**Background**

Pulp and mineral plants throttle and shut off NPS 4 lines that carry slurry, paper stock and mild liquor. Grit ruins soft-seated valves. The plants need a metal-seated ball valve with an air actuator and a positioner, ready to bolt between pipe flanges. The stem lies horizontal. We expect to sell 600 a year.

**Goals**

- Open, throttle and shut against 20 bar of difference on 5 bar air, with 25% of torque in hand.
- Shut off in one marked direction. Liquid trapped in the shut valve must not build up pressure.
- Turn 90 degrees between two stops, each adjustable by at least 3 degrees either way.
- Have no more than 1 degree of lost motion between actuator and ball.
- Last 50,000 shut-offs at 20 bar.
- Run a year without retightening the stem seal.
- Cost no more than 3,000 euros to make.

**Constraints**

- Face to face 305 mm (ASME B16.10, long pattern); flanges to ASME B16.5 Class 300; clear bore at least 100 mm.
- Shell rated for 49.6 bar at 38 °C. The medium reaches 60 °C at no more than 20 bar.
- Plants swap in their own spare actuators. These need an ISO 5211 F12 face 257 mm from the pipe's axis, and a 35 mm stem with a 9.52 mm key, 39.1 mm over both, its tip 309 mm from that axis.
- Air is 5 to 6 bar, in 5/16 inch tube. No set position is needed when air fails.
- The only electricity is a two-wire 4-20 mA loop, which can spare 10 V at 20 mA.
- Room: 650 mm sideways from the pipe's axis, 550 mm above it, and 250 mm each way along the pipe from the stem's axis.
- Mass no more than 120 kg, for the plants' hoists.
- Outdoors, with washing down.

The designer's answer:

**What grit and 20 bar ask of the ball**

I start with the torque, because it sizes everything behind the ball. The choice is between a ball carried on two trunnions and one that floats between its seats. Trunnions take the pressure off the seats, but need a second bearing in the body and sprung seats, with more machining and more places for grit. A floating ball pushes its whole load on to the downstream seat. With a sealing band 52 to 57.5 mm from the pipe's axis, 49.6 bar gives 46.7 kN on 1,892 mm² of projected band, or 25 MPa. Hardened metal carries that easily, so the ball floats.

The price is friction. At 20 bar the load is 18.8 kN. The band slopes at about 45 degrees and rubs some 67 mm from the stem's axis, so with a friction coefficient of 0.2 the torque is 18.8 / 0.71 × 67 × 0.2 = 355 Nm. I add 75 Nm for packing and seals and take 430 Nm, to be tested. At 25 bar the same sum gives about 520 Nm. With 25% in hand the actuator must give 538 Nm, and I ask for it over the whole travel, since grit can jam a ball anywhere.

The ball is cast 316, 155 mm across, hard chromed and lapped with its seats. The seats are 420 steel hardened right through. A cobalt facing would also wear well, but it means welding and more grinding, and the cost limit rules it out. Each seat floats 0.2 mm on an O-ring, whose squeeze keeps contact at low pressure. A 5 mm hole in the ball joins the shut cavity to the inlet, so trapped liquid can't build up pressure. That fixes the direction of flow, which the brief allows.

**Getting a long stem into a closed body**

The body is in two pieces, so there is only one pressure joint besides the stem. Both are cast in 316 and turned. The body's barrel is 14 mm thick round a cavity of 83 mm radius, so 49.6 bar gives 4.96 × 83 / 14 = 29 MPa of hoop stress. Eight M16 studs hold the cap metal to metal, with a PTFE gasket squeezed from 1.5 to 1.2 mm in a recess.

The stem is 253 mm long and can't go in from the inside, as the cavity is only 166 mm across. A stem put in from outside could blow out. So I split it: a short driver goes in through the ball's bore and out through its slot, the stem comes in from outside, and a cross pin joins them. Pressure pushes the stem out with 4.8 kN, which the pin, the driver and three filled-PTFE rings pass to the body. Two plates in a groove of the stem are a second restraint.

Torque goes through a 30 mm hexagon and a tongue 45.9 mm wide in a 46 mm slot. The slot is 1.2 mm longer than the tongue, so the shut ball moves to its seat without bending the stem. Key, hexagon and tongue add up to about 0.6 degrees of lost motion.

A regulator holds the actuator's air to 4.5 bar, but should it fail, a jammed ball on 6 bar can bring 1,070 Nm on to the stem, or 210 MPa of shear at the hexagon, and about 260 if all of it reaches the pin's hole. Annealed 316 would yield. Strain-hardened bar of 515 MPa yield, or 297 in shear, holds that, and costs less than duplex steel. Without cylinder friction it could be 1,277 Nm and some 310 MPa at the hole, or about 1,360 and 330 with the open stop backed off by 3 degrees, so a relief valve must be added after the regulator.

Five PTFE packing rings seal the stem. Plain nuts would lose their load as PTFE creeps, so each of the two gland studs carries five disc springs. They give 2.3 kN a stud, or 4.6 kN / 628 mm² = 7.3 MPa in the packing, and follow it as it shrinks.

**An actuator that fits the gap**

No set position is needed when air fails, so there is no spring to work against: air moves the piston both ways. A cylinder lying along the pipe would reach some 460 mm from the stem's axis, where 250 is allowed. It stands upright instead.

A piston turns the stem through a rack, or through a crank and links. Links need only bored holes and bought bushes, which suits 600 a year. With an 85 mm crank and 62 mm links, the effective arm is 86 mm open, 87 shut and 65 at its least, for a stroke of 119 mm. A rack with that stroke would have a steady 75.5 mm, so the links give 15% more at the seat, where a ball sticks most.

On 5 bar, with the rod's area taken off and 15% lost to friction, a 160 mm piston gives 529 Nm at the least arm, just short. A 175 mm piston gives 23,091 mm² × 0.5 MPa × 0.065 m × 0.85 = 638 Nm, and still 574 at the 4.5 bar that the regulator lets through. A slim 125 mm cylinder would need a least arm of 112 mm. With everything 1.7 times as long, the stroke adds 86 mm and the taller linkage some 60 to a height of 463, which breaks the 550 limit.

The links also push the rod sideways, most of all near open. If the ball jams there on 6 bar, the side load is 14.4 × 35.9 / 50.5 = 10.2 kN, 158 mm below the rod's bush. A 25 mm rod would see over 1,000 MPa. At 35 mm it is about 390, or 480 with the open stop backed off by 3 degrees, which quenched and tempered 42CrMo4 of some 750 MPa yield carries. The end stops are in line with the rod: the upper screw meets the rod's end, and the lower one meets a tail on the rod's eye. The full thrust therefore bypasses the links at both ends. The lower M12 screw carries 14.4 kN, or 171 MPa, through about 25 mm of thread in a boss on the housing's floor.

Housing, cover, cylinder ends and piston are sand-cast iron with draft; the lever is ductile iron. The barrel is an aluminium extrusion, sawn and bored. In iron it would weigh nearly 8 kg more and use up most of the mass in hand.

The bracket is a length of steel box section, sawn on a slant so that it is taller at the valve, where its screws are 160 mm apart. It needs no pattern, and its open ends let a spanner reach the gland nuts. Two dowels centre it on the valve, and the F12 spigot centres the actuator.

**Living on 4 milliamps**

The positioner sits in line behind the actuator. A spring fork on the lever's hub turns its shaft, and a magnet on the shaft faces an angle sensor on the board, whose components aren't drawn. The loop can't drive a solenoid directly, so a 2 mA nozzle-flapper pilot shifts a bought proportional spool valve, which feeds one side of the piston and vents the other. The air passages are drilled in the cast aluminium base.

A regulator holds the supply to 4.5 bar, which keeps a jam within the F12 joint's 1,000 Nm over the normal 90 degrees if it drifts by less than 0.2 bar. It sits on a 63.5 mm nipple in the supply port, clear of the nuts on the other two.

**Order of assembly**

Seat, thrust rings and ball go into the body, then driver, stem and pin, then the cap with its seat. Packing, gland, plates and springs follow, and the valve is pressure-tested. On the bench, lever, links and eye go into the housing; the cylinder is bolted on, the piston with its rod is screwed to the eye from above, and cover and end cap close it. Key and bracket go on the valve, then the actuator, the positioner with its regulator, and the tubes. Last, the regulator is set to 4.5 bar, or to 4.3 if the open stop is to be backed off past its normal place, and the stops are set and taught to the positioner.

**Check against the brief**

- Torque: not shown yet. At the regulator's 4.5 bar, 638 × 4.5 / 5 = 574 Nm stands against 430, or 1.33 times where 1.25 is asked. The friction is a guess and is to be tested; if the ball takes over 459 Nm, or 439 on 4.3 bar, the linkage's least arm must grow.
- Shut-off in one direction: to be tested, since it rests on the lapping. The mark for that direction: met. A blank name pad would leave the fitter to guess, so an arrow pointing from the cap's end to the body's is cast in it. Trapped pressure: met by the vent.
- Travel and stops: met, 90 degrees and about 5 either way. The open stop may be backed off by only 3, to spare the F12 joint.
- Lost motion: met, 0.6 degrees of the 1 allowed.
- 50,000 shut-offs, and a year without retightening: to be tested. I will watch the rod's bush, because of the side load, and the FKM back seals, which strong hot alkali attacks. The plants must say how strong their liquor is; EPDM may have to replace FKM.
- Face to face, flange sizes and bore: met, 305 and 100 mm, if the drawings let the bores come out only larger. Flange finish: met. Rings 2 mm apart would be coarser than the standard's Ra 3.2 to 6.3, so the raised faces are turned at 0.5 mm a turn with a tool of 1.6 mm radius, which gives 0.5² / (32 × 1.6) = 0.005 mm, or about Ra 5. Marks as fine as that aren't drawn.
- Shell: met in the barrel, at 29 MPa of about 138 allowed; at 60 °C the class still allows over 42 bar. The joint isn't shown: pressure alone puts 114 MPa on its studs, so their grade and preload have to be worked out. Each shell is pressure-tested.
- Spare actuators: the sizes are met, 257 mm to the face and 309 to the stem's tip, but the torque limit hangs on the regulator. F12 allows 1,000 Nm, and a jam on 6 bar would give 1,070, or 7% too much. With less friction than the 15% taken off, it would be more. The arm is longest, at 88.5 mm, some 8 degrees before shut, and there even 4.7 bar could bring 1,000 Nm without friction. So the regulator is set to 4.5 bar, where the piston's full 24,053 mm² × 0.45 MPa × 0.0885 m gives 958 Nm at most between the normal stops. Backing off the open stop lengthens the arm there, to 94 mm at 3 degrees, where 4.5 bar could bring 1,016 Nm. A valve set so gets 4.3 bar, which gives 971 Nm at most and leaves 638 × 4.3 / 5 = 549 Nm for the ball, still above 538. At 5 degrees the arm is 101 mm, and no setting would serve both the joint and the ball, so 3 is the limit. The torque at the seat is to be measured with it. The regulator's drift has to be shown to stay under 0.2 bar, or 0.08 with the open stop backed off.
- Air supply in 5/16 inch tube: met.
- Loop: about 7.5 V estimated, to be tested.
- Room: met, 577 mm of 650 sideways, 463 of 550 above with the stop backed off, and 218 of 250 along the pipe.
- Mass: met, 107 kg of 120 as added up.
- Outdoor use and washing down: to be tested.
- Cost: not costed, so the 3,000 euros aren't shown until pieces and work are priced. Through-hardened seats, strain-hardened 316, the sawn bracket and the iron castings serve it.

One limit lies outside the brief. Against the shell's full 49.6 bar the ball needs about 960 Nm by the same sum, but the regulated 4.5 bar gives only 24,053 mm² × 0.45 MPa × 0.087 m × 0.85 = 800 Nm at the seat, so the actuator can't open the valve against it. A jam also puts about 225 MPa on the key's flank and 190 at the ends of the ball's slot, or 300 and 250 on 6 bar if the regulator fails. Both places may bruise, which stays open: key and lever need harder grades, and the driver a longer tongue.

design.py (build123d, millimetres) builds the pieces and their assembly, and ends with product, the parts list, where each made piece names the folder of its shop programs. Its other words: bodies: what moves as one, the first standing still; joins: how the copies of a body hold; joints: a tree, each at 0 in the pose drawn; holds_by: the pair that keeps a setting, or hand, or load; flexible: thin and springy; stops: copies that meet at the end of a range; loops: pins that close a linkage; cables: drawn only; order: each copy with the way it comes from, and how far; show: about six seconds of the product at work; stands: false if it is held, hung or bolted down; mounted: what a wall, door or bench holds; yearly: how many are made in a year; spec: the ratings, loads, sizes and flows of such a product; turn: leaves its place by turning. Part 1 of 2:

FILE: design.py
"""Flanged metal-seated ball valve, NPS 4 Class 300, with a double-acting cylinder actuator and a positioner."""

from math import atan2, cos, degrees, hypot, radians, sin, sqrt, tan

from build123d import *


# Valve. Pieces on the pipe's axis have z along the pipe, from the ball's centre.
FACE_TO_FACE, FAR = 305, 139.5  # ASME B16.10 long pattern
NEAR = FAR - FACE_TO_FACE
BORE_R = 50
FLANGE_R, FLANGE_T, FLANGE_EDGE, RAISED_R, RAISED_H = 127, 31.8, 2.5, 78.6, 1.6  # ASME B16.5 NPS 4 Class 300
BOLT_R, BOLT_HOLE, BOLTS = 100, 22.2, 8
# The raised faces are turned at 0.5 mm a turn with a tool of 1.6 mm radius, to about Ra 5. The marks are not drawn.
JOINT, JOINT_R, CAP_FLANGE, BODY_FLANGE, STUD_R = -54, 125, 20, 19, 109
SHELL_R, WAIST_R, THROAT_R, WAIST_END, HUB_FILLET = 97, 84, 72, 78, 9
CAVITY_R, SPIGOT_R, SPIGOT_H, GASKET_R, PTFE_T, PTFE_GAP = 83, 85, 6, 96, 1.5, 1.2
BALL_R, BALL_END, BALL_FLAT, BAND = 77.5, 58, 69, (52, 57.5)
CHROME = 0.04  # on the lapped ball; the seats have its plated radius
VENT_D = 5  # in the shut ball, from the cavity to the inlet, which is the cap's end
RECESS_R, RECESS, SEAT_FLOAT, SEAT_PLAY, GASKET_W = 64, 70, 0.2, 0.15, 8
BACK_GROOVE, BACK_DEPTH, BACK_CORNER = (52.5, 57.7), 3, 0.762  # in line with the band, so that pressure doesn't add to its load
SEAT_BACK, SEAT_FRONT = RECESS - SEAT_FLOAT, sqrt((BALL_R + CHROME) ** 2 - BAND[1] ** 2)
PAD, PAD_T, PAD_HALF, PAD_TOP, PAD_SCREWS = 142.7, 19, 33.5, 97, (40, 160)
NAME_PAD, NAME_PAD_AT, NAME_PAD_RIM = 24, 16, 3
NECK_R, PAD_DOWELS, PAD_DOWEL_FIT, PAD_DOWEL_DEPTH = 33.7, (80, -80), (9.99, 10.03), 10  # the dowels centre the bracket

# Stem and packing. Pieces on the stem's axis have z along the product's x.
STEM_D, STEM_TIP, STEM_HEX, STEM_FOOT = 35, 309, 30, 56
KEY_W, KEY_L, KEY_OVER, KEY_AT = 9.52, 56, 39.1, 279
CENTRE_HOLE = (2.6, 4.5)  # radius and depth
KEY_SEAT = KEY_OVER - STEM_D / 2 - KEY_W
DRIVER_HEAD, DRIVER_FOOT, DRIVER_TOP, DRIVER_PIN = (46, 54), 53, 85, 76
HEX_PLAY, TONGUE_PLAY, KEY_PLAY = 0.03, 0.1, 0.02  # 0.6 degrees in all
TONGUE_R, BALL_FLOAT = 7, 0.6  # the shut ball slides on the tongue along the pipe
PIN_FIT = (8.03, 8.4)  # the pin slips into the stem and is clear in the driver, so it takes no torque
DRIVER_D, RING_GROOVE = 45, (42, 0.925 - DRIVER_PIN, -0.925 - DRIVER_PIN)
RING_WIRE, RING_ARC = 1.6, 352
RING_R = (RING_GROOVE[0] + RING_WIRE) / 2
THRUST_T, THRUST_D, THRUSTS = 1, 48, 3
THRUST_SEAT = DRIVER_TOP + THRUSTS * THRUST_T
BOX_D, BOX_FLOOR, RING_T, PACKING_T, PACKINGS = 45, 102, 4, 6, 5
STEM_BUSH_D, STEM_BUSH_L = 39, 11
GLAND_FOOT = BOX_FLOOR + RING_T + PACKINGS * PACKING_T
GLAND_NOSE, GLAND_T, GLAND_STUD, PLATE_T, STEM_GROOVE = 13, 10, 42, 9.53, 31
GLAND_TOP = GLAND_FOOT + GLAND_NOSE + GLAND_T
SPRING, SPRING_H, SPRINGS = (23, 10.2, 1.25), 1.42, 5  # DIN 2093, 1.9 high when free: 2.3 kN a stud, 7 MPa in the packing
SPRING_FOOT = GLAND_TOP + PLATE_T
RETAINING_GROOVE = (4 - GLAND_TOP, -1.5 - PLATE_T - GLAND_TOP)  # room to take up the packing

# Bracket
BRACKET_L, BRACKET_W, BRACKET_WALL, BRACKET_R, BRACKET_H, BRACKET_SLANT = 114.3, 177.8, 6.35, 12.7, 189, 9
F12_R, F12_BORE, WINDOW = 62.5, 85, (122, 60)  # ISO 5211 F12

# Linkage housing, from the middle of the hub
HALF, FACE, FRONT, BACK, TOP, NOSE, EDGE_R, DRAFT = 67, 87.5, -81.5, 112.5, 132, 55, 11, 1.2
HUB_X = -(PAD + BRACKET_L + FACE)
CHIN, BAND_W, BAND_H = 17.5, 6, 1.5
WALL, DECK, ROOM_HALF, LAND = 7, 16, 56, 69
STOP_BOSS_R, STOP_BOSS_H = (18, 31), 10  # on the floor, where the lower stop screw takes the piston's whole thrust
COVER_SCREWS = [(-44, 47), (-44, -47), (88, 47), (90, -109), (28, -109)]
DOWELS, DOWEL_FIT, DOWEL_DEPTH = [(22, 50), (59, -109)], (5.99, 6.03), 8.5  # tight in the housing, free in the cover, shut in by both
JOURNAL_D, BUSH_D, BUSH_L, COLLAR_D, COLLAR_T = 65, 72, 20, F12_BORE - 0.06, 3  # the collar is the F12 spigot
SHOULDER, SHOULDER_D, HUB_ENDS, HUB_SEAL = FACE - BUSH_L - 0.2, 70, (-93, 86), 75
HUB_TIGHT = 0.09  # the bore is wider by as much, for it closes when pressed in
HUB_RELIEF, KEYED_FROM, HUB_SCREW, ARM_BOSS_R = 45, 30, 27.5, 39.5

# Linkage, drawn open. On the regulator's 4.5 bar, before friction, it gives 940 Nm to unseat, 900 to seat and 675 at the least
OFFSET, CRANK, OPEN_ANGLE, TRAVEL, LINK_L, EYE_R = 65, 85, -70, 90, 62, 17
ARM_T, ARM_W, CLEVIS_W, CLEVIS_ROOT, LINK_T, PIN_D, SIDE_PLAY = 34, 36, 17, 50, 12.7, 16, 0.3
LINK_BORE, LINK_BUSH_L = 18, 12  # ISO 3547 bush
EYE_D, EYE_TOP, EYE_FOOT, EYE_STUD, STUD_RELIEF = 40, 17, -11, 26, (16.4, 4)
TAIL_D, TAIL_ROOT, TAIL_L = 14, -22, 52  # the eye's tail meets the lower stop, so the links take no thrust there
LINK_AT = ARM_T / 2 + SIDE_PLAY
CLIP_AT = LINK_AT + LINK_T + SIDE_PLAY
PIN_HALF = CLIP_AT + 5


def linkage(angle):
    """The crank pin's y and z, and the height of the rod's eye, at a lever angle."""
    y, z = CRANK * cos(radians(angle)), CRANK * sin(radians(angle))
    return y, z, z + sqrt(LINK_L**2 - (OFFSET - y) ** 2)


PIN_Y, PIN_Z, EYE_Z = linkage(OPEN_ANGLE)
STROKE = linkage(OPEN_ANGLE + TRAVEL)[2] - EYE_Z

# Cylinder
SQUARE, BULGE_R, CORNER_R, TIE, BARREL_L = 175, 93.5, 16, 140, 231
BASE_T, NOTCH_H, NOTCH_AT, CAP_T, DOME_R, DOME_H, BOSS_R, BOSS_H = 25.5, 11.5, 49, 14.5, 79, 3.5, 30, 6
PISTON_D, PLUG_H, PILOT_D, PILOT_H, BASE_SCREWS = 175, 12, 64, 3, (80, 56)
ROD_D, ROD_BUSH_D, ROD_BUSH_L, STUB_D, STUB_L, STUB_THREAD, ROD_THREAD = 35, 39, 30, 20, 46, 32, 30
PISTON_H, PISTON_WEB, DISH_R, GUIDE_W, GUIDE_T = 36, 18, 76, 10, 1.5
PISTON_SEAL, GUIDE_AT, PLUG_SEAL, ROD_SEAL = 11, 21, 5.5, 7
STUB_LEAD = (1.5, 20)  # length and angle of the piston's lead-in for the stub seal
PLUG_D, PISTON_R = PISTON_D - 0.1, PISTON_D / 2 - 0.4
GUIDE_FLOOR = PLUG_D - 2 * GUIDE_T
PORT_AT, PORT_BOSS, PORT_H = 65, 24, 2.5
NPT_38, NPT_14, NPT_18 = (16.95, 1.411), (13.5, 1.411), (10.15, 0.941)  # ASME B1.20.1 taper taps, run in to the L1 gauge: diameters one turn inside the mouth
BARREL_Z = TOP + BASE_T
CAP_Z = BARREL_Z + BARREL_L
UPPER_STOP, UPPER_STOP_L, LOWER_STOP_L = 447.5, 70, 90
ROD_L = UPPER_STOP - UPPER_STOP_L - STROKE - EYE_Z
PISTON_Z = EYE_Z + ROD_L - STUB_L
LOWER_STOP = EYE_Z - TAIL_L - LOWER_STOP_L
AXIS_Z = 7.5 - LOWER_STOP

# Positioner, from its shaft and the face toward the actuator
STAND_OFF, FOOT_H, CASE, CASE_AT, CASE_D, CASE_R = 50, 7, (132, 130), (21, -24), 30, 4
CASE_X = HUB_X - FACE - STAND_OFF
CASE_WALL, SHAFT_D, SHAFT_BOSS, BOARD_Z, FOAM_T, GASKET_GAP = 5, 12, (-12, 2), -19.5, 2, 1.35
LID_RIM, LID_H, LID_STEP, LID_WALL, LID_INSET, LID_EDGE = 6, 55, 9, 2.5, (7, 3), 3.5
LID_SCREWS = [(CASE_AT[0] + x, CASE_AT[1] + y) for x in (-40, 40) for y in (-44, 44)]
BOARD, BOARD_AT, PLUG_AT, TERMINAL_AT = (70, 68), (1, -23.5), (27, -24), (7, -51.5)
BOARD_SCREWS = [(BOARD_AT[0] + x, BOARD_AT[1] + y) for x in (-30, 30) for y in (-29, 29)]
PORTS, PORT_Z = (2, -24, -50), -16  # over the piston, supply, under the piston
SPOOL_X, EXHAUST, SPOOL_SCREWS = 63, -37, [(54.5, -11), (71.5, -37)]
CASE_SIDE, GLAND_AT = CASE_AT[0] + CASE[0] / 2 - 1, -75
CHANNEL_WEB, CHANNEL_END, CHANNEL_W, CHANNEL_T, CHANNEL_R, CHANNEL_SCREWS = 52, 88, 66, 4.76, 6, [(77, -24), (77, 24)]
POINTER_R, POINTER_T, FORK_T, FORK_W, FORK_IN, FORK_L, FORK_R, FORK_BASE = 48, 3.04, 0.76, 12, 16, 38, 3.5, (70, 16)
FORK_FREE, FORK_GRIP = 3, 0.2  # the prongs spring on to the head's flats with 11 N, and follow a shaft that is 1 mm off
DISC_D, DISC_W, DISC, DISC_LEAD, SHAFT_END, SHAFT_SEAL = 40, 24, (2.2, 12.2), 7, -16, -5
MAGNET, SHAFT_CLIP = (6, 3), (9, SHAFT_BOSS[0] - 0.2, SHAFT_BOSS[0] - 1.35)  # groove for DIN 6799 9
SHAFT_LEAD = (1, 30)  # length and angle of the base's lead-in for the shaft seal
CHANNEL_HOLE, FORK_HOLE = 6.6, 5.5
TUBE_D, TUBE_WALL, TUBE_BEND, TUBE_RUN, AIR_D = 7.938, 0.8, 16, (184, 214), 7  # 5/16 tube
ELBOW_H, SOCKET = 19.5, (14, 32)
NIPPLE_L, NIPPLE_IN, REGULATOR_W, BONNET = 63.5, 10, 40, (36, 58)  # the nipple carries the regulator clear of the other ports' nuts
REGULATOR_AT = NIPPLE_L - 2 * NIPPLE_IN

PITCH = {3: 0.5, 4: 0.7, 5: 0.8, 6: 1, 8: 1.25, 10: 1.5, 12: 1.75, 16: 2, 20: 2.5}
PIPE_DRILL = {NPT_38[0]: 15, NPT_14[0]: 11.5, NPT_18[0]: 8.7}  # the threads' taper of 1 in 16 is not drawn
HEXAGON = {6: (10, 4, 5.2), 10: (16, 6.4, 8.4), 12: (18, 7.5, 10.8), 16: (24, 10, 14.8), 20: (30, 12.5, 18)}  # flats, head, nut
UP, DOWN = (Align.CENTER, Align.CENTER, Align.MIN), (Align.CENTER, Align.CENTER, Align.MAX)
CUT = Mode.SUBTRACT


def outline(*corners):
    """A polygon. A third number rounds its corner, or chamfers it if negative."""
    with BuildSketch() as sketch:
        Polygon(*[c[:2] for c in corners], align=None)
        for x, y, size in (c for c in corners if len(c) == 3):
            (fillet if size > 0 else chamfer)(sketch.vertices().sort_by_distance((x, y))[0], abs(size))
    return sketch.sketch


def turned(*corners, mode=Mode.ADD):
    """Revolves an outline of (radius, z) about z."""
    return revolve(Plane.XZ * outline(*corners), Axis.Z, mode=mode)


def disc(d, z0, z1, bore=0, mode=Mode.ADD):
    return turned((bore / 2, z0), (d / 2, z0), (d / 2, z1), (bore / 2, z1), mode=mode)


def hole(d, depth):
    return Cylinder(d / 2, depth, align=DOWN, mode=CUT)


def lead_in(d, length, angle):
    """A cone in the mouth of a bore, which eases an O-ring in."""
    Cone(d / 2, d / 2 + length * tan(radians(angle)), length, align=DOWN, mode=CUT)


def tap_drill(d, pitch=None):
    core = d - (pitch or PITCH[d])
    if d in PIPE_DRILL:
        return PIPE_DRILL[d]
    return round(core + 0.001, 1) if core <= 13 else round(core * 2) / 2


def tapped(d, depth, pitch=None):
    """A blind thread, drilled two pitches deeper."""
    hole(d, depth)
    hole(tap_drill(d, pitch), depth + 2 * (pitch or PITCH[d]))


def circle_of(radius, count):
    """Places that straddle the centre lines."""
    return [(radius * cos(radians(a)), radius * sin(radians(a))) for a in ((k + 0.5) * 360 / count for k in range(count))]


def corners_of(width, height):
    return [(x * width / 2, y * height / 2) for x, y in ((1, 1), (-1, 1), (-1, -1), (1, -1))]


def hexagon_outline(flats):
    """With its flats toward x."""
    r = flats / sqrt(3)
    return outline(*[(r * cos(radians(a)), r * sin(radians(a))) for a in range(30, 390, 60)])


def under(z):
    """A face that looks down."""
    return Plane((0, 0, z), (1, 0, 0), (0, 0, -1))


def make_ring(d, bore, height):
    with BuildPart() as ring:
        disc(d, 0, height, bore)
    return ring.part


# Valve
PAD_FACE = Plane((-PAD, 0, 0), (0, 0, 1), (-1, 0, 0))
BODY_BACK = JOINT + BODY_FLANGE
BODY_SHELL = [(SHELL_R + 4, JOINT + 8), (SHELL_R + 4, BODY_BACK - 2), (SHELL_R, BODY_BACK + 3, 4), (SHELL_R, 32, 85), (WAIST_R, 62, 30), (WAIST_R, WAIST_END, 3), (THROAT_R, WAIST_END + 14, 8)]
BODY_CAVITY = [(CAVITY_R, 30, 75), (RECESS_R, 53)]
CAP_SHELL = [(THROAT_R, JOINT - CAP_FLANGE - 18, 10), (88, JOINT - CAP_FLANGE, 5)]


def flange(face, way):
    """An end flange's outline, from the throat round to the bore."""
    back, front = face - way * FLANGE_T, face - way * RAISED_H
    return [(THROAT_R, back, HUB_FILLET), (FLANGE_R, back, -FLANGE_EDGE), (FLANGE_R, front, -FLANGE_EDGE),
            (RAISED_R, front), (RAISED_R, face, -0.5), (BORE_R, face, -1.5)]


def flange_holes(face):
    with Locations((0, 0, face)):
        with Locations(circle_of(BOLT_R, BOLTS)):
            Cylinder(BOLT_HOLE / 2, 2 * FLANGE_T + 2, mode=CUT)


def cast_disc(radius, z0, z1):
    """A flange as the sand forms it: z0 to z1 thick on the parting at y = 0, and drafted from there."""
    lean = 135 * tan(radians(DRAFT))
    with BuildPart() as part:
        with BuildSketch(Plane.YZ):
            Polygon((0, z0), (135, z0 + lean), (135, z1 - lean), (0, z1), (-135, z1 - lean), (-135, z0 + lean), align=None)
        extrude(amount=radius + 1, both=True)
        disc(2 * radius, z0 - 1, z1 + 1, mode=Mode.INTERSECT)
    return part.part


def neck(stock=0):
    """The body's neck, web, mounting pad and name pad as cast, parted at y = 0."""
    with BuildPart() as part:
        with BuildSketch(Plane.XZ):
            with Locations((PAD_T - PAD + 1, 0)):
                Rectangle(PAD_T + 8, 2 * PAD_HALF, align=(Align.MAX, Align.CENTER))
        extrude(amount=PAD_TOP, taper=DRAFT, both=True)
        fillet(part.edges().filter_by(Axis.Z).filter_by(lambda e: abs(e.center().Y) > 1 and e.center().X > -PAD), 8)
        with BuildSketch(Plane.XZ):
            with Locations((-110, 0)):
                Rectangle(60, 26)
        extrude(amount=GLAND_STUD + 14, taper=DRAFT, both=True)
        with Locations(PAD_FACE.offset(8)):
            Cylinder(NECK_R, 66, align=DOWN)
        with BuildSketch(Plane.XZ):  # a bridge to the joint flange
            with Locations((-107, -NECK_R + 4)):
                Rectangle(32, 16)
        extrude(amount=20, taper=DRAFT, both=True)
        split(bisect_by=PAD_FACE.offset(stock), keep=Keep.BOTTOM)
        with BuildSketch(Plane.XZ.offset(SHELL_R - 8)):
            with Locations((0, NAME_PAD_AT)):
                RectangleRounded(NAME_PAD, NAME_PAD, 3)
        extrude(amount=10.5, taper=5)
        with BuildSketch(Plane.XZ.offset(SHELL_R + 2.5)):
            with Locations((0, NAME_PAD_AT)):
                RectangleRounded(NAME_PAD - 2 * NAME_PAD_RIM - 2, NAME_PAD - 2 * NAME_PAD_RIM - 2, 2)
        extrude(amount=-1.5, taper=10, mode=CUT)
        for corners in (((-5, 0.5), (5, 0.5), (0, 6.5)), ((-2, -6.5), (2, -6.5), (2, 3), (-2, 3))):  # an arrow along the flow, from the cap's end
            with BuildSketch(Plane.XZ.offset(SHELL_R + 0.5)):
                with Locations((0, NAME_PAD_AT)):
                    Polygon(*corners, align=None)
            extrude(amount=2, taper=10)
    return part.part


def make_body():
    with BuildPart() as body:
        add(cast_disc(JOINT_R, JOINT - 5, BODY_BACK + 0.4))
        turned((JOINT_R + 1, JOINT + 1.5), (JOINT_R - 0.5, JOINT), (0, JOINT), (0, JOINT - 6), (JOINT_R + 1, JOINT - 6), mode=CUT)
        turned(*BODY_SHELL, *flange(FAR, 1), (0, FAR - 1.5), (0, JOINT + 8))
        add(neck())
        turned((0, JOINT), (GASKET_R, JOINT), (GASKET_R, JOINT + PTFE_GAP), (SPIGOT_R, JOINT + PTFE_GAP), (SPIGOT_R, JOINT + SPIGOT_H + 2),
               (CAVITY_R, JOINT + SPIGOT_H + 2), *BODY_CAVITY, (RECESS_R, RECESS), (BORE_R, RECESS),
               (BORE_R, FAR), (0, FAR), mode=CUT)
        flange_holes(FAR)
        with Locations(under(JOINT)):
            with Locations(circle_of(STUD_R, BOLTS)):
                hole(16, BODY_FLANGE + 2)
        with Locations(PAD_FACE):
            hole(STEM_D + 0.3, PAD - 70)
            hole(STEM_BUSH_D, PAD - BOX_FLOOR + STEM_BUSH_L)
            hole(BOX_D, PAD - BOX_FLOOR)
            with Locations((0, 0, THRUST_SEAT - PAD)):
                hole(THRUST_D, 14)
            with Locations(corners_of(*PAD_SCREWS)):
                hole(12, PAD_T + 3)
            with Locations((0, GLAND_STUD), (0, -GLAND_STUD)):
                tapped(10, 18)
            with Locations([(0, y) for y in PAD_DOWELS]):
                hole(PAD_DOWEL_FIT[0], PAD_DOWEL_DEPTH + 0.5)
                hole(9.8, PAD_DOWEL_DEPTH + 1.5)
    return body.part


def make_body_cap():
    with BuildPart() as cap:
        turned(*flange(NEAR, -1)[::-1], *CAP_SHELL, (JOINT_R, JOINT - CAP_FLANGE, -1), (JOINT_R, JOINT, -0.5),
               (SPIGOT_R - 0.05, JOINT), (SPIGOT_R - 0.05, JOINT + SPIGOT_H, -1), (74, JOINT + SPIGOT_H),
               (RECESS_R, -58), (RECESS_R, -RECESS), (BORE_R, -RECESS))
        flange_holes(NEAR)
        with Locations([(x, y, JOINT) for x, y in circle_of(STUD_R, BOLTS)]):
            hole(17.5, CAP_FLANGE)
    return cap.part


def tongue_outline(wider=0, longer=0):
    with BuildSketch() as sketch:
        RectangleRounded(DRIVER_HEAD[0] + wider, DRIVER_HEAD[1] + longer, TONGUE_R)
    return sketch.sketch


def make_ball():
    with BuildPart() as ball:
        Sphere(BALL_R)
        Cylinder(BALL_R + 1, 2 * BALL_END, mode=Mode.INTERSECT)
        Cylinder(BORE_R, 2 * BALL_R, mode=CUT)
        split(bisect_by=Plane.YZ.offset(-BALL_FLAT))
        with BuildSketch(Plane.YZ):
            add(tongue_outline(0, 2 * BALL_FLOAT), rotation=90)
        extrude(amount=-BALL_R, mode=CUT)
        with Locations(Plane.XZ.offset(BALL_R)):
            hole(VENT_D, BALL_R)
    return ball.part

def make_seat(stock=0):
    with BuildPart() as seat:
        lip, rim = sqrt((BALL_R + CHROME) ** 2 - BAND[0] ** 2), RECESS_R - SEAT_PLAY
        turned((BORE_R, SEAT_BACK + stock), (rim, SEAT_BACK + stock, -0.5), (rim, SEAT_FRONT), (BAND[0], SEAT_FRONT), (BAND[0], lip), (BORE_R, lip + 3))
        Sphere(BALL_R + CHROME - stock, mode=CUT)
        turned(*[(r, RECESS) for r in BACK_GROOVE[::-1]], *[(r, SEAT_BACK - BACK_DEPTH, BACK_CORNER) for r in BACK_GROOVE], mode=CUT)
    return seat.part


def make_body_gasket():
    return make_ring(2 * GASKET_R - 0.6, 2 * (GASKET_R - GASKET_W) - 0.6, PTFE_T)


def make_stem():
    with BuildPart() as stem:
        r = (STEM_D - 0.04) / 2
        turned((0, -STEM_FOOT), (r, -STEM_FOOT, -1), (r, -STEM_TIP, -1.5), (CENTRE_HOLE[0], -STEM_TIP), (0, CENTRE_HOLE[1] - STEM_TIP))
        disc(STEM_D, *RETAINING_GROOVE, STEM_GROOVE, CUT)
        with BuildSketch(Plane.XY.offset(-STEM_FOOT)):
            Circle(STEM_D)
            add(hexagon_outline(STEM_HEX - HEX_PLAY), mode=CUT)
        extrude(amount=STEM_FOOT - DRIVER_TOP, mode=CUT)
        with BuildSketch(Plane.YZ.offset(KEY_SEAT)):
            with Locations((0, -KEY_AT)):
                SlotOverall(KEY_L + 0.2, KEY_W, rotation=90)
        extrude(amount=KEY_W, mode=CUT)
        with Locations((0, 0, -DRIVER_PIN)):
            Cylinder(PIN_FIT[0] / 2, STEM_D + 2, rotation=(0, 90, 0), mode=CUT)
    return stem.part

def make_driver():
    with BuildPart() as driver:
        extrude(Pos(0, 0, -DRIVER_FOOT) * tongue_outline(-TONGUE_PLAY), DRIVER_FOOT - BALL_FLAT - 1)
        disc(DRIVER_D, -BALL_FLAT - 1, -DRIVER_TOP)
        disc(DRIVER_D, *RING_GROOVE[1:], RING_GROOVE[0], CUT)
        extrude(hexagon_outline(STEM_HEX), -DRIVER_TOP, mode=CUT)
        with Locations((0, 0, -DRIVER_PIN)):
            Cylinder(PIN_FIT[1] / 2, DRIVER_D + 2, rotation=(0, 90, 0), mode=CUT)
    return driver.part


def make_pin_ring():
    with BuildPart() as ring:
        with BuildSketch(Plane.XZ):
            with Locations((RING_R, 0)):
                Circle(RING_WIRE / 2)
        revolve(axis=Axis.Z, revolution_arc=RING_ARC)
    return ring.part


def make_thrust_bearing():
    return make_ring(THRUST_D - 0.6, STEM_D + 0.4, THRUST_T)


def make_stem_bush():
    return make_ring(STEM_BUSH_D - 0.02, STEM_D + 0.06, STEM_BUSH_L)


def make_thrust_ring():
    return make_ring(BOX_D - 0.2, STEM_D + 0.3, RING_T)


def make_packing_ring():
    return make_ring(BOX_D, STEM_D, PACKING_T)


def gland_outline():
    return outline((-30, 0, 27), (-13, -GLAND_STUD - 13, 12), (13, -GLAND_STUD - 13, 12), (30, 0, 27), (13, GLAND_STUD + 13, 12), (-13, GLAND_STUD + 13, 12))


def make_gland():
    with BuildPart() as gland:
        extrude(gland_outline(), GLAND_T)
        turned((0, GLAND_T), (BOX_D / 2 - 0.1, GLAND_T), (BOX_D / 2 - 0.1, GLAND_T + GLAND_NOSE, -0.5), (0, GLAND_T + GLAND_NOSE))
        Hole(STEM_D / 2 + 0.2)
        with Locations((0, GLAND_STUD), (0, -GLAND_STUD)):
            Hole(5.5)
    return gland.part


def make_retaining_plate():
    with BuildPart() as plate:
        with BuildSketch():
            add(outline((-18, 5, 1), (18, 5, 1), (11, GLAND_STUD + 12, 8), (-11, GLAND_STUD + 12, 8)))
            Circle(STEM_GROOVE / 2 + 0.5, mode=CUT)
            with Locations((0, GLAND_STUD)):
                Circle(5.25, mode=CUT)
        extrude(amount=PLATE_T)
    return plate.part


def make_bracket():
    """A box section along y; z runs from the actuator to the valve."""
    with BuildPart() as bracket:
        with BuildSketch(Plane.XZ):
            RectangleRounded(BRACKET_W, BRACKET_L, BRACKET_R)
            offset(amount=-BRACKET_WALL, mode=CUT)
        extrude(amount=BRACKET_H, both=True)
        for way in (1, -1):
            split(bisect_by=Plane((0, way * BRACKET_H / 2, 0), z_dir=(0, -way, tan(radians(BRACKET_SLANT)))))
        with BuildSketch():
            Circle(F12_BORE / 2)
            with Locations(circle_of(F12_R, 4)):
                Circle(6.75)
        extrude(amount=-BRACKET_L, mode=CUT)
        with BuildSketch():
            SlotOverall(*WINDOW, rotation=90)
            with Locations(corners_of(*PAD_SCREWS)):
                Circle(6.75)
            with Locations([(0, y) for y in PAD_DOWELS]):
                Circle(PAD_DOWEL_FIT[1] / 2)
        extrude(amount=BRACKET_L, mode=CUT)
    return bracket.part


# Actuator
DECK_FACE, FLOOR_FACE = Plane((OFFSET, TOP, 0), (0, 0, 1), (0, 1, 0)), Plane((OFFSET, -TOP, 0), (0, 0, 1), (0, -1, 0))


def housing_outline():
    top = TOP + 20
    return outline((FRONT, NOSE, 25), (FRONT, -NOSE, 14), (CHIN, -TOP, 14), (BACK, -TOP, 14), (BACK, top, 14), (FRONT + top - NOSE, top, 14))


def cover_outline():
    return outline((-56, 59, 10), (-56, -59, 10), (-34, -59, 10), (16, -119, 10), (100, -119, 10), (100, 59, 10))


def opening_outline():
    return outline((-40, 41, 38), (-40, -20, 38), (14, -101, 18), (87, -101, 30), (87, 41, 18))


def housing_outside(stock=0):
    """The housing as the sand forms it, parted at the band."""
    with BuildPart() as part:
        extrude(housing_outline(), HALF, taper=DRAFT, both=True)
        fillet(part.edges().group_by(Axis.Z)[0] + part.edges().group_by(Axis.Z)[-1], EDGE_R)
        with BuildSketch():
            add(housing_outline())
            offset(amount=BAND_H)
        extrude(amount=BAND_W / 2, both=True)
        with BuildSketch():
            with Locations((0, TOP)):
                Rectangle(34, 44)
        extrude(amount=6.5, taper=DRAFT, both=True)
        with BuildSketch(Plane.XY.offset(HALF - 5)):
            RectangleRounded(120, 132, 12)
        extrude(amount=FACE + stock - HALF + 5, taper=DRAFT)
        extrude(Pos(0, 0, 5 - HALF) * cover_outline(), HALF - 5 - LAND - stock, taper=DRAFT)
        split(bisect_by=DECK_FACE.offset(stock), keep=Keep.BOTTOM)
    return part.part


def housing_room():
    with BuildPart() as part:
        front, deck = FRONT + WALL + 1, TOP - DECK
        extrude(outline((front, NOSE - 4, 18), (front, 4 - NOSE, 10), (CHIN - 7, -deck, 10), (BACK - WALL, -deck, 10),
                        (BACK - WALL, deck, 10), (front + deck - NOSE + 4, deck, 10)), ROOM_HALF, taper=1, both=True)
        fillet(part.edges().group_by(Axis.Z)[0] + part.edges().group_by(Axis.Z)[-1], 6)
        extrude(Pos(0, 0, 10 - ROOM_HALF) * opening_outline(), -50, taper=DRAFT)
        with Locations(FLOOR_FACE.offset(1 - DECK)):
            Cone(*STOP_BOSS_R, STOP_BOSS_H + 1, align=DOWN, mode=CUT)
    return part.part


def make_housing():
    with BuildPart() as housing:
        add(housing_outside())
        add(housing_room(), mode=CUT)
        with Locations((0, 0, FACE)):
            hole(BUSH_D, 40)
            with Locations(circle_of(F12_R, 4)):
                tapped(12, 22)
        with Locations(under(-LAND)):
            with Locations([(x, -y) for x, y in COVER_SCREWS]):
                hole(8, 17)
            with Locations([(x, -y) for x, y in DOWELS]):
                hole(DOWEL_FIT[0], DOWEL_DEPTH)
                hole(5.8, DOWEL_DEPTH + 1)
        with Locations(DECK_FACE):
            hole(PILOT_D, DECK + 2)
            with Locations(corners_of(*BASE_SCREWS)):
                hole(10, DECK + 2)
        with Locations(FLOOR_FACE):
            hole(12, DECK + STOP_BOSS_H + 2)
            with Locations((0, 0, -0.5)):
                Cylinder(13, 5, align=UP, mode=CUT)
    return housing.part


def cover_casting(stock=0):
    with BuildPart() as part:
        extrude(Pos(0, 0, stock - LAND) * cover_outline(), LAND - FACE - 2 * stock, taper=DRAFT)
    return part.part


def make_housing_cover():
    with BuildPart() as cover:
        add(cover_casting())
        Hole(BUSH_D / 2)
        with Locations(under(-FACE)):
            with Locations([(x, -y) for x, y in COVER_SCREWS]):
                CounterBoreHole(4.5, 7.5, 10)
            with Locations([(x, -y) for x, y in CHANNEL_SCREWS]):
                tapped(6, 11)
        with Locations([(x, y, -LAND) for x, y in DOWELS]):
            hole(DOWEL_FIT[1], DOWEL_DEPTH)
            hole(5.8, DOWEL_DEPTH + 1)
    return cover.part


def make_hub_bush():
    with BuildPart() as bush:
        r, bore = (BUSH_D + HUB_TIGHT) / 2, (JOURNAL_D + HUB_TIGHT) / 2
        turned((bore, COLLAR_T, -1), (COLLAR_D / 2, COLLAR_T, -0.5), (COLLAR_D / 2, 0), (r, 0), (r, -BUSH_L, -0.5), (bore, -BUSH_L, -1))
    return bush.part


def groove_for(d, z, cord, inside=False):
    """An O-ring's groove in the round face d, for 15 per cent of squeeze: its floor's diameter and its two walls."""
    return d + (1.7 if inside else -1.7) * cord, z - cord / 2 - 0.25, z + cord / 2 + 0.25


def seal_groove(d, z, cord, inside=False):
    floor, low, high = groove_for(d, z, cord, inside)
    disc(d, low, high, floor, CUT)


def arm_outline():
    with BuildSketch() as sketch:
        SlotCenterPoint((PIN_Y / 2, PIN_Z / 2), (0, 0), ARM_W)
    return sketch.sketch


def make_lever():
    with BuildPart() as lever:
        r, low, high = (JOURNAL_D - 0.08) / 2, *HUB_ENDS
        turned((0, low), (r, low, -1), (r, -SHOULDER), (SHOULDER_D / 2, -SHOULDER), (SHOULDER_D / 2, SHOULDER), (r, SHOULDER), (r, high, -1), (0, high))
        extrude(arm_outline(), ARM_T / 2, taper=2, both=True)
        turned((0, -ARM_T / 2), (ARM_BOSS_R - 0.3, -ARM_T / 2), (ARM_BOSS_R, 0), (ARM_BOSS_R - 0.3, ARM_T / 2), (0, ARM_T / 2))
        with BuildSketch(Plane.XZ.rotated((0, 0, OPEN_ANGLE))):  # the eye's tail and the lower stop screw pass through the clevis
            with Locations((CLEVIS_ROOT + CRANK / 2, 0)):
                SlotOverall(CRANK, CLEVIS_W)
        extrude(amount=ARM_W, both=True, mode=CUT)
        turned((0, low), (HUB_RELIEF / 2, low), (HUB_RELIEF / 2, KEYED_FROM), (STEM_D / 2, KEYED_FROM), (STEM_D / 2, high), (0, high), mode=CUT)
        with Locations((0, 0, KEYED_FROM)):
            Box(KEY_OVER - STEM_D / 2 + 0.2, KEY_W + KEY_PLAY, high, align=(Align.MIN, Align.CENTER, Align.MIN), mode=CUT)
        for z in (HUB_SEAL, -HUB_SEAL):
            seal_groove(JOURNAL_D, z, 2.5)
        with Locations((PIN_Y, PIN_Z)):
            Hole(PIN_D / 2)
        with Locations(under(low)):
            with Locations((HUB_SCREW, 0), (-HUB_SCREW, 0)):
                tapped(5, 10)
    return lever.part


def make_link():
    with BuildPart() as link:
        with BuildSketch():
            SlotCenterPoint((LINK_L / 2, 0), (0, 0), 2 * EYE_R)
            with Locations((0, 0), (LINK_L, 0)):
                Circle(LINK_BORE / 2, mode=CUT)
        extrude(amount=LINK_T)
    return link.part


def make_pivot_pin():
    with BuildPart() as pin:
        r = PIN_D / 2 + 0.015
        turned((0, -PIN_HALF), (r, -PIN_HALF, -1), (r, PIN_HALF, -1), (0, PIN_HALF))
        for way in (1, -1):
            disc(PIN_D + 1, way * CLIP_AT, way * (CLIP_AT + 1.35), 12, CUT)  # DIN 6799 12
    return pin.part


def eye_profile():
    r, stud, relief = EYE_D / 2, EYE_TOP + EYE_STUD, EYE_TOP + STUD_RELIEF[1]
    return ((0, -TAIL_L), (TAIL_D / 2, -TAIL_L, -1), (TAIL_D / 2, TAIL_ROOT, 3), (r, EYE_FOOT), (r, EYE_TOP, -0.5), (STUD_RELIEF[0] / 2, EYE_TOP),
            (STUD_RELIEF[0] / 2, relief), (STUB_D / 2, relief), (STUB_D / 2, stud, -1.8), (0, stud))


def make_rod_eye():
    with BuildPart() as eye:
        turned(*eye_profile())
        Box(ARM_T, 2 * EYE_D, 2 * TAIL_L, mode=Mode.INTERSECT)
        Cylinder(PIN_D / 2, EYE_D, rotation=(0, 90, 0), mode=CUT)
    return eye.part


def rod_profile(stock=0):
    """From the eye's centre. The foot has a lead-in of 20 degrees for the rod seal."""
    r, shoulder = (ROD_D - 0.08) / 2 + stock, ROD_L - STUB_L
    return ((0, EYE_TOP), (r - stock - 1.5, EYE_TOP), (r, EYE_TOP + 4 + 3 * stock), (r, shoulder, -1 - stock), (STUB_D / 2, shoulder), (STUB_D / 2, ROD_L, -1.8),
            (CENTRE_HOLE[0], ROD_L), (0, ROD_L - CENTRE_HOLE[1]))


def make_piston_rod():
    with BuildPart() as rod:
        turned(*rod_profile())
        with Locations(under(EYE_TOP)):
            tapped(STUB_D, ROD_THREAD)
    return rod.part


def make_piston():
    with BuildPart() as piston:
        r = STUB_D / 2 + 0.05
        turned((r + 1.55, 0), (PISTON_R, 0, -1), (PISTON_R, PISTON_H, -1), (DISH_R, PISTON_H), (DISH_R - 4, PISTON_WEB, 3), (r, PISTON_WEB), (r, 2.6), (r + 1.55, 2.6))
        with Locations(under(0)):
            lead_in(2 * (r + 1.55), *STUB_LEAD)
        disc(PISTON_D, GUIDE_AT, GUIDE_AT + GUIDE_W, GUIDE_FLOOR, CUT)
        seal_groove(PISTON_D, PISTON_SEAL, 4)
    return piston.part


def cylinder_outline():
    with BuildSketch() as sketch:
        RectangleRounded(SQUARE, SQUARE, CORNER_R)
        Circle(BULGE_R)
    return sketch.sketch


def plug(way):
    """The spigot that enters the barrel, with its seal's groove."""
    turned((0, 0), (PLUG_D / 2, 0), (PLUG_D / 2, way * PLUG_H, -1), (0, way * PLUG_H))
    seal_groove(PISTON_D, way * PLUG_SEAL, 4)


BASE_PORT = Plane((0, BULGE_R, -BASE_T / 2), (1, 0, 0), (0, 1, 0))


def make_cylinder_base():
    with BuildPart() as base:
        extrude(cylinder_outline(), -BASE_T, taper=DRAFT)
        plug(1)
        turned((0, -BASE_T), (PILOT_D / 2 - 0.04, -BASE_T), (PILOT_D / 2 - 0.04, -BASE_T - PILOT_H, -0.5), (0, -BASE_T - PILOT_H))
        with BuildSketch(Plane.XY.offset(-BASE_T)):
            with Locations(corners_of(2 * NOTCH_AT + 60, 2 * NOTCH_AT + 60)):
                RectangleRounded(60, 60, 10)
        extrude(amount=NOTCH_H, mode=CUT)
        Hole(ROD_D / 2 + 0.2)
        disc(ROD_BUSH_D, -BASE_T - PILOT_H, ROD_BUSH_L - BASE_T - PILOT_H, mode=CUT)
        seal_groove(ROD_D, ROD_SEAL, 3, inside=True)
        with Locations(corners_of(TIE, TIE)):
            Hole(6.75)
        with Locations(corners_of(*BASE_SCREWS)):
            Hole(5.25)
        with Locations(BASE_PORT):
            tapped(NPT_38[0], 14, NPT_38[1])
            hole(10, BULGE_R - PORT_AT + 6)
        with Locations((0, PORT_AT, PLUG_H)):
            hole(10, PLUG_H + BASE_T / 2)
    return base.part


def make_barrel():
    with BuildPart() as barrel:
        extrude(cylinder_outline(), BARREL_L)
        r = PISTON_D / 2
        turned((0, 0), (r + 0.8, 0), (r, 2), (r, BARREL_L - 2), (r + 0.8, BARREL_L), (0, BARREL_L), mode=CUT)
        with Locations(Plane.XY.offset(BARREL_L), under(0)):
            with Locations(corners_of(TIE, TIE)):
                tapped(12, 24)
    return barrel.part


def cap_hollow(stock=0):
    return (0, 0), (48, 0, 4), (52 + stock / 3, -PLUG_H - stock), (0, -PLUG_H - stock)


def cap_dome(stock=0):
    """The dome and its two bosses as cast."""
    with BuildPart() as dome:
        top = CAP_T + BOSS_H + stock
        turned((0, CAP_T), (DOME_R, CAP_T), (BOSS_R, CAP_T + DOME_H, 2), (BOSS_R - (top - CAP_T - DOME_H) / 10, top), (0, top))
        with BuildSketch(Plane.XY.offset(CAP_T)):
            with Locations((0, PORT_AT)):
                Circle(PORT_BOSS / 2)
        extrude(amount=PORT_H + stock, taper=5)
    return dome.part


def make_end_cap():
    with BuildPart() as cap:
        extrude(cylinder_outline(), CAP_T, taper=DRAFT)
        add(cap_dome())
        plug(-1)
        turned(*cap_hollow(), mode=CUT)
        Hole(6)
        with Locations(corners_of(TIE, TIE)):
            Hole(6.75)
        with Locations((0, PORT_AT, CAP_T + PORT_H)):
            hole(NPT_38[0], 14)
            hole(tap_drill(*NPT_38), CAP_T + PORT_H + PLUG_H)
    return cap.part


# Positioner
PORT_FACE = Plane((CASE_SIDE, 0, PORT_Z), (0, 1, 0), (1, 0, 0))


def case_casting(stock=0):
    with BuildPart() as base:
        with BuildSketch():
            with Locations(CASE_AT):
                RectangleRounded(*CASE, CASE_R)
        extrude(amount=-CASE_D - stock, taper=DRAFT)
        with BuildSketch(Plane.XY.offset(-CASE_D - stock)):
            with Locations(CASE_AT):
                RectangleRounded(CASE[0] - 2 * CASE_WALL, CASE[1] - 2 * CASE_WALL, CASE_R)
            with Locations((CASE_SIDE, PORTS[2] - 11)):
                RectangleRounded(78, CASE[1], 4, align=(Align.CENTER, Align.MIN), mode=CUT)
            with Locations((LID_SCREWS[-1][0], CASE_AT[1])):
                SlotCenterToCenter(LID_SCREWS[3][1] - LID_SCREWS[2][1], 14, rotation=90, mode=CUT)
        extrude(amount=CASE_D + stock - CASE_WALL, taper=1.5, mode=CUT)
        fillet(base.edges().filter_by_position(Axis.Z, -CASE_WALL - 0.1, 0.1 - CASE_WALL), 2)
        for places, d, z in ((LID_SCREWS[:2], 12, -CASE_D), (BOARD_SCREWS, 8, BOARD_Z), ([(0, 0)], 24, SHAFT_BOSS[0])):
            with Locations([(x, y, z - stock) for x, y in places]):
                Cone(d / 2, d / 2 + (-2 - z) * tan(radians(1.5)), stock - 2 - z, align=UP)
        with BuildSketch():
            with Locations((-29, 22), (-29, -22)):
                Rectangle(11, 9)
            with Locations((-24, 19), (-24, -19)):
                Rectangle(4, 32)
            with Locations((10, 27), (10, -27)):
                Rectangle(18, 5)
            with Locations((22, 34), (52, 34)):
                Circle(4.5)
            with Locations(CHANNEL_SCREWS):
                Circle(8)
        extrude(amount=FOOT_H + stock, taper=2)
        with BuildSketch():
            Circle(14)
        extrude(amount=SHAFT_BOSS[1] + stock, taper=5)
    return base.part

def make_positioner_base():
    with BuildPart() as base:
        add(case_casting())
        Hole(SHAFT_D / 2)
        with Locations((0, 0, SHAFT_BOSS[1])):
            lead_in(SHAFT_D, *SHAFT_LEAD)
        with Locations([(x, y, FOOT_H) for x, y in CHANNEL_SCREWS]):
            tapped(6, 9)
        for places, d, z, depth in ((LID_SCREWS, 5, -CASE_D, 11), (SPOOL_SCREWS, 4, -CASE_D, 11), (BOARD_SCREWS, 3, BOARD_Z, 8)):
            with Locations(under(z)):
                with Locations([(x, -y) for x, y in places]):
                    tapped(d, depth)
        split(bisect_by=PORT_FACE, keep=Keep.BOTTOM)
        with Locations(PORT_FACE):
            with Locations([(y, 0) for y in PORTS]):
                tapped(NPT_14[0], 12, NPT_14[1])
                hole(AIR_D, CASE_SIDE - SPOOL_X + 4)
            with Locations((GLAND_AT, 0)):
                hole(12, CASE_WALL + 1)
        with Locations(under(-CASE_D)):
            with Locations([(SPOOL_X, -y) for y in PORTS]):
                hole(AIR_D, CASE_D + PORT_Z)
        with Locations((SPOOL_X, EXHAUST)):
            tapped(NPT_18[0], 9, NPT_18[1])
            Hole(AIR_D / 2)
    return base.part


def lid_form(wall=0):
    """The cover's outside, or with a wall the room in it; z runs up from its rim, and y is turned over."""
    with BuildPart() as part:
        with BuildSketch():
            RectangleRounded(CASE[0] - 2 * wall, CASE[1] - 2 * wall, CASE_R + 1 - wall)
        extrude(amount=LID_RIM - wall, taper=1)
        with BuildSketch():
            RectangleRounded(CASE[0] - 2 * (LID_INSET[0] + wall), CASE[1] - 2 * (LID_INSET[1] + wall), CASE_R + 3 - wall)
        extrude(amount=LID_H + LID_STEP, taper=2)
        with BuildSketch(Plane.YZ):
            top = LID_H - wall
            add(outline((-70, top), (2 + wall / 2, top + 2), (9 + wall / 2, top + LID_STEP), (70, top - 1), (70, 80), (-70, 80)))
        extrude(amount=CASE[0], both=True, mode=CUT)
        fillet(part.edges().filter_by(lambda e: e.bounding_box().min.Z > LID_H - 10), LID_EDGE - wall)
    return part.part


LID_WELLS = [(x - CASE_AT[0], CASE_AT[1] - y) for x, y in LID_SCREWS]


def lid_wells():
    with BuildPart() as part:
        with Locations([(x, y, 3 - GASKET_GAP) for x, y in LID_WELLS]):
            Cone(5.2, 6.4, LID_H + LID_STEP, align=UP)
            Cylinder(2.75, 3, align=DOWN)
    return part.part


def make_positioner_cover():
    with BuildPart() as cover:
        add(lid_form())
        add(lid_form(LID_WALL), mode=CUT)
        with Locations([(x, y, -GASKET_GAP) for x, y in LID_WELLS]):
            Cone(7.2, 8.4, LID_H + LID_STEP, align=UP)
        add(lid_form() + Box(*CASE, 2 * GASKET_GAP, mode=Mode.PRIVATE), mode=Mode.INTERSECT)
        add(lid_wells(), mode=CUT)
    return cover.part

def make_positioner_gasket():
    with BuildPart() as gasket:
        with BuildSketch():
            RectangleRounded(CASE[0] - 1.5, CASE[1] - 1.5, CASE_R)
            RectangleRounded(CASE[0] - 2 * CASE_WALL, CASE[1] - 2 * CASE_WALL, 2, mode=CUT)
        extrude(amount=FOAM_T)
    return gasket.part


def make_positioner_bracket():
    """A channel; z runs from the positioner's feet to the actuator's cover."""
    with BuildPart() as channel:
        h, t, r = STAND_OFF - FOOT_H, CHANNEL_T, CHANNEL_R
        web, end = CHANNEL_WEB, CHANNEL_END
        with BuildSketch(Plane.XZ):
            add(outline((end, 0), (web, 0, t + r), (web, h, t + r), (end, h), (end, h - t), (web + t, h - t, r), (web + t, t, r), (end, t)))
        extrude(amount=CHANNEL_W / 2, both=True)
        with Locations(CHANNEL_SCREWS):
            Hole(CHANNEL_HOLE / 2)
    return channel.part


def make_pointer():
    with BuildPart() as pointer:
        with BuildSketch():
            Circle(POINTER_R)
            Polygon((POINTER_R - 8, 0), (POINTER_R + 2, 5), (POINTER_R + 2, -5), align=None, mode=CUT)
            with Locations((HUB_SCREW, 0), (-HUB_SCREW, 0)):
                Circle(FORK_HOLE / 2, mode=CUT)
        extrude(amount=POINTER_T)
    return pointer.part


def make_coupling():
    with BuildPart() as fork:
        inner, outer = FORK_IN, FORK_IN + FORK_T
        with BuildSketch(Plane.YZ):
            add(outline((-outer, FORK_L), (-outer, 0, FORK_T + FORK_R), (outer, 0, FORK_T + FORK_R), (outer, FORK_L),
                        (inner, FORK_L), (inner, FORK_T, FORK_R), (-inner, FORK_T, FORK_R), (-inner, FORK_L)))
        extrude(amount=FORK_W / 2, both=True)
        with BuildSketch():
            SlotOverall(*FORK_BASE)
            with Locations((HUB_SCREW, 0), (-HUB_SCREW, 0)):
                Circle(FORK_HOLE / 2, mode=CUT)
        extrude(amount=FORK_T)
    return fork.part


def head_outline():
    """The feedback shaft's head, with a flat for each prong of the coupling."""
    return outline(*corners_of(DISC_W, 2 * (FORK_IN + FORK_GRIP)))


def shaft_profile():
    r, seat, floor = (SHAFT_D - 0.06) / 2, MAGNET[0] / 2 + 0.05, SHAFT_END + MAGNET[1]
    return (seat, SHAFT_END), (r, SHAFT_END, -0.5), (r, DISC[0]), (DISC_D / 2, DISC[0], -0.5), (DISC_D / 2, DISC[1], -DISC_LEAD), (0, DISC[1]), (0, floor), (seat, floor)


def make_feedback_shaft():
    with BuildPart() as shaft:
        turned(*shaft_profile())
        seal_groove(SHAFT_D, SHAFT_SEAL, 1.5)
        disc(SHAFT_D, *SHAFT_CLIP[1:], SHAFT_CLIP[0], CUT)
        extrude(Pos(0, 0, SHAFT_END) * head_outline(), DISC[1] - SHAFT_END, mode=Mode.INTERSECT)
    return shaft.part


def make_circuit_board():
    with BuildPart() as board:
        with BuildSketch():
            with Locations((BOARD_AT[0], -BOARD_AT[1])):
                Rectangle(*BOARD)
            with Locations([(x, -y) for x, y in BOARD_SCREWS]):
                Circle(1.6, mode=CUT)
        extrude(amount=1.6)
    return board.part


def make_tube(span, first, second):
    """A U of air tube along x, with legs toward -y."""
    with BuildPart() as tube:
        with BuildLine() as path:
            FilletPolyline((0, -first), (0, 0), (span, 0), (span, -second), radius=TUBE_BEND)
        with BuildSketch(Plane((0, -first, 0), z_dir=(0, 1, 0))):
            Circle(TUBE_D / 2)
            Circle(TUBE_D / 2 - TUBE_WALL, mode=CUT)
        sweep(path=path.line)
    return tube.part


def tube_layout(start, port, run):
    """A tube's span and legs, from a fitting on the cylinder to one on the positioner, and its place."""
    dx, dz = CASE_X + PORT_Z - HUB_X, port - start[1]
    place = Pos(HUB_X, run, AXIS_Z + start[1]) * Rot(0, -degrees(atan2(dz, dx)), 0)
    return (hypot(dx, dz), run - start[0] - SOCKET[0], run - CASE_SIDE - SOCKET[0]), place


UPPER_TUBE = tube_layout((OFFSET + PORT_AT, CAP_Z + CAP_T + PORT_H + ELBOW_H), PORTS[0], TUBE_RUN[0])
LOWER_TUBE = tube_layout((OFFSET + BULGE_R, TOP + BASE_T / 2), PORTS[2], TUBE_RUN[1])


def make_upper_tube():
    return make_tube(*UPPER_TUBE[0])


def make_lower_tube():
    return make_tube(*LOWER_TUBE[0])


# Bought parts
def hexagon(flats, z0, z1):
    with BuildPart() as part:
        with BuildSketch(Plane.XY.offset(z0)):
            RegularPolygon(flats / 2, 6, major_radius=False)
        extrude(amount=z1 - z0)
        r, drop = flats / 2, flats * 0.08
        turned((0, z0), (r - 0.1, z0), (r * 1.2, z0 + drop), (r * 1.2, z1 - drop), (r - 0.1, z1), (0, z1), mode=Mode.INTERSECT)
    return part.part


def make_stud(d, length):
    with BuildPart() as stud:
        turned((0, 0), (d / 2, 0, -0.6), (d / 2, -length, -0.6), (0, -length))
    return stud.part


def make_hex_screw(d, length):
    with BuildPart() as screw:
        add(hexagon(HEXAGON[d][0], 0, HEXAGON[d][1]))
        turned((0, 0), (d / 2, 0), (d / 2, -length, -0.6), (0, -length))
    return screw.part


def make_socket_screw(d, length):
    with BuildPart() as screw:
        head, key = {3: (5.5, 2.5), 4: (7, 3), 5: (8.5, 4), 8: (13, 6), 10: (16, 8)}[d]
        turned((0, d), (head / 2, d, -d / 10), (head / 2, 0), (d / 2, 0), (d / 2, -length, -d / 16), (0, -length))
        add(hexagon(key, d * 0.45, d + 1), mode=CUT)
    return screw.part


def make_nut(d, height=None):
    with BuildPart() as nut:
        add(hexagon(HEXAGON[d][0], 0, height or HEXAGON[d][2]))
        Hole(d / 2)
    return nut.part


def make_piston_nut():
    with BuildPart() as nut:
        add(hexagon(HEXAGON[STUB_D][0], 0, HEXAGON[STUB_D][2]))
        turned((0, 10), (14.1, 10), (14.1, 24, -2), (0, 24))
        Hole(STUB_D / 2)
    return nut.part


def make_dowel(d, length):
    with BuildPart() as dowel:
        turned((0, 0), (d / 2, 0, -d / 10), (d / 2, length, -d / 10), (0, length))
    return dowel.part


def make_o_ring(bore, cord):
    with BuildPart() as ring:
        Torus((bore + cord) / 2, cord / 2)
    return ring.part


def make_clip(groove, outside, thickness):
    with BuildPart() as clip:
        disc(outside, 0, thickness, groove)
        Box(outside, groove * 0.85, 2 * thickness, align=(Align.MIN, Align.CENTER, Align.CENTER), mode=CUT)
    return clip.part


def make_disc_spring():
    """Drawn as pressed."""
    with BuildPart() as spring:
        outside, bore, thickness = SPRING
        turned((outside / 2, 0), (outside / 2, thickness), (bore / 2, SPRING_H), (bore / 2, SPRING_H - thickness))
    return spring.part


def make_lined_bush(bore, d, length):
    """ISO 3547: its outside is 0.03 over the seat."""
    return make_ring(d + 0.03, bore, length)


def make_key():
    with BuildPart() as key:
        with BuildSketch(Plane.YZ):
            SlotOverall(KEY_L, KEY_W, rotation=90)
        extrude(amount=KEY_W)
    return key.part


def compression_end():
    """A tube fitting's outlet along z, with its nut."""
    with BuildPart() as part:
        disc(12, 0, SOCKET[1] - 12)
        add(hexagon(14, SOCKET[1] - 13, SOCKET[1]))
        disc(TUBE_D, *SOCKET, mode=CUT)
    return part.part


def make_connector(thread):
    with BuildPart() as fitting:
        add(compression_end())
        disc(thread, -10, 2)
        add(hexagon(round(thread + 0.5), 2, 10))
        Hole(AIR_D / 2)
    return fitting.part


def make_elbow():
    with BuildPart() as elbow:
        turned((0, -10), (NPT_38[0] / 2, -10), (NPT_38[0] / 2, 0), (7, 0.5), (7, ELBOW_H), (0, ELBOW_H))
        with Locations((0, 0, ELBOW_H)):
            Box(15, 15, 15)
        with Locations(Plane((0, 0, ELBOW_H), z_dir=(0, 1, 0))):
            add(compression_end())
            Cylinder(AIR_D / 2, SOCKET[1], align=UP, mode=CUT)
        with Locations((0, 0, ELBOW_H + 4)):
            hole(AIR_D + 1, ELBOW_H + 14)
    return elbow.part


def make_regulator():
    """Its outlet looks down, its inlet up, and its bonnet toward -y."""
    with BuildPart() as regulator:
        Box(REGULATOR_W, REGULATOR_W, REGULATOR_W, align=UP)
        with Locations(Plane((0, 0, REGULATOR_W / 2), z_dir=(0, -1, 0))):
            Cylinder(BONNET[0] / 2, BONNET[1], align=UP)
        with Locations(Plane.XY.offset(REGULATOR_W), under(0)):
            tapped(NPT_14[0], 12, NPT_14[1])
        Hole(AIR_D / 2)
    return regulator.part
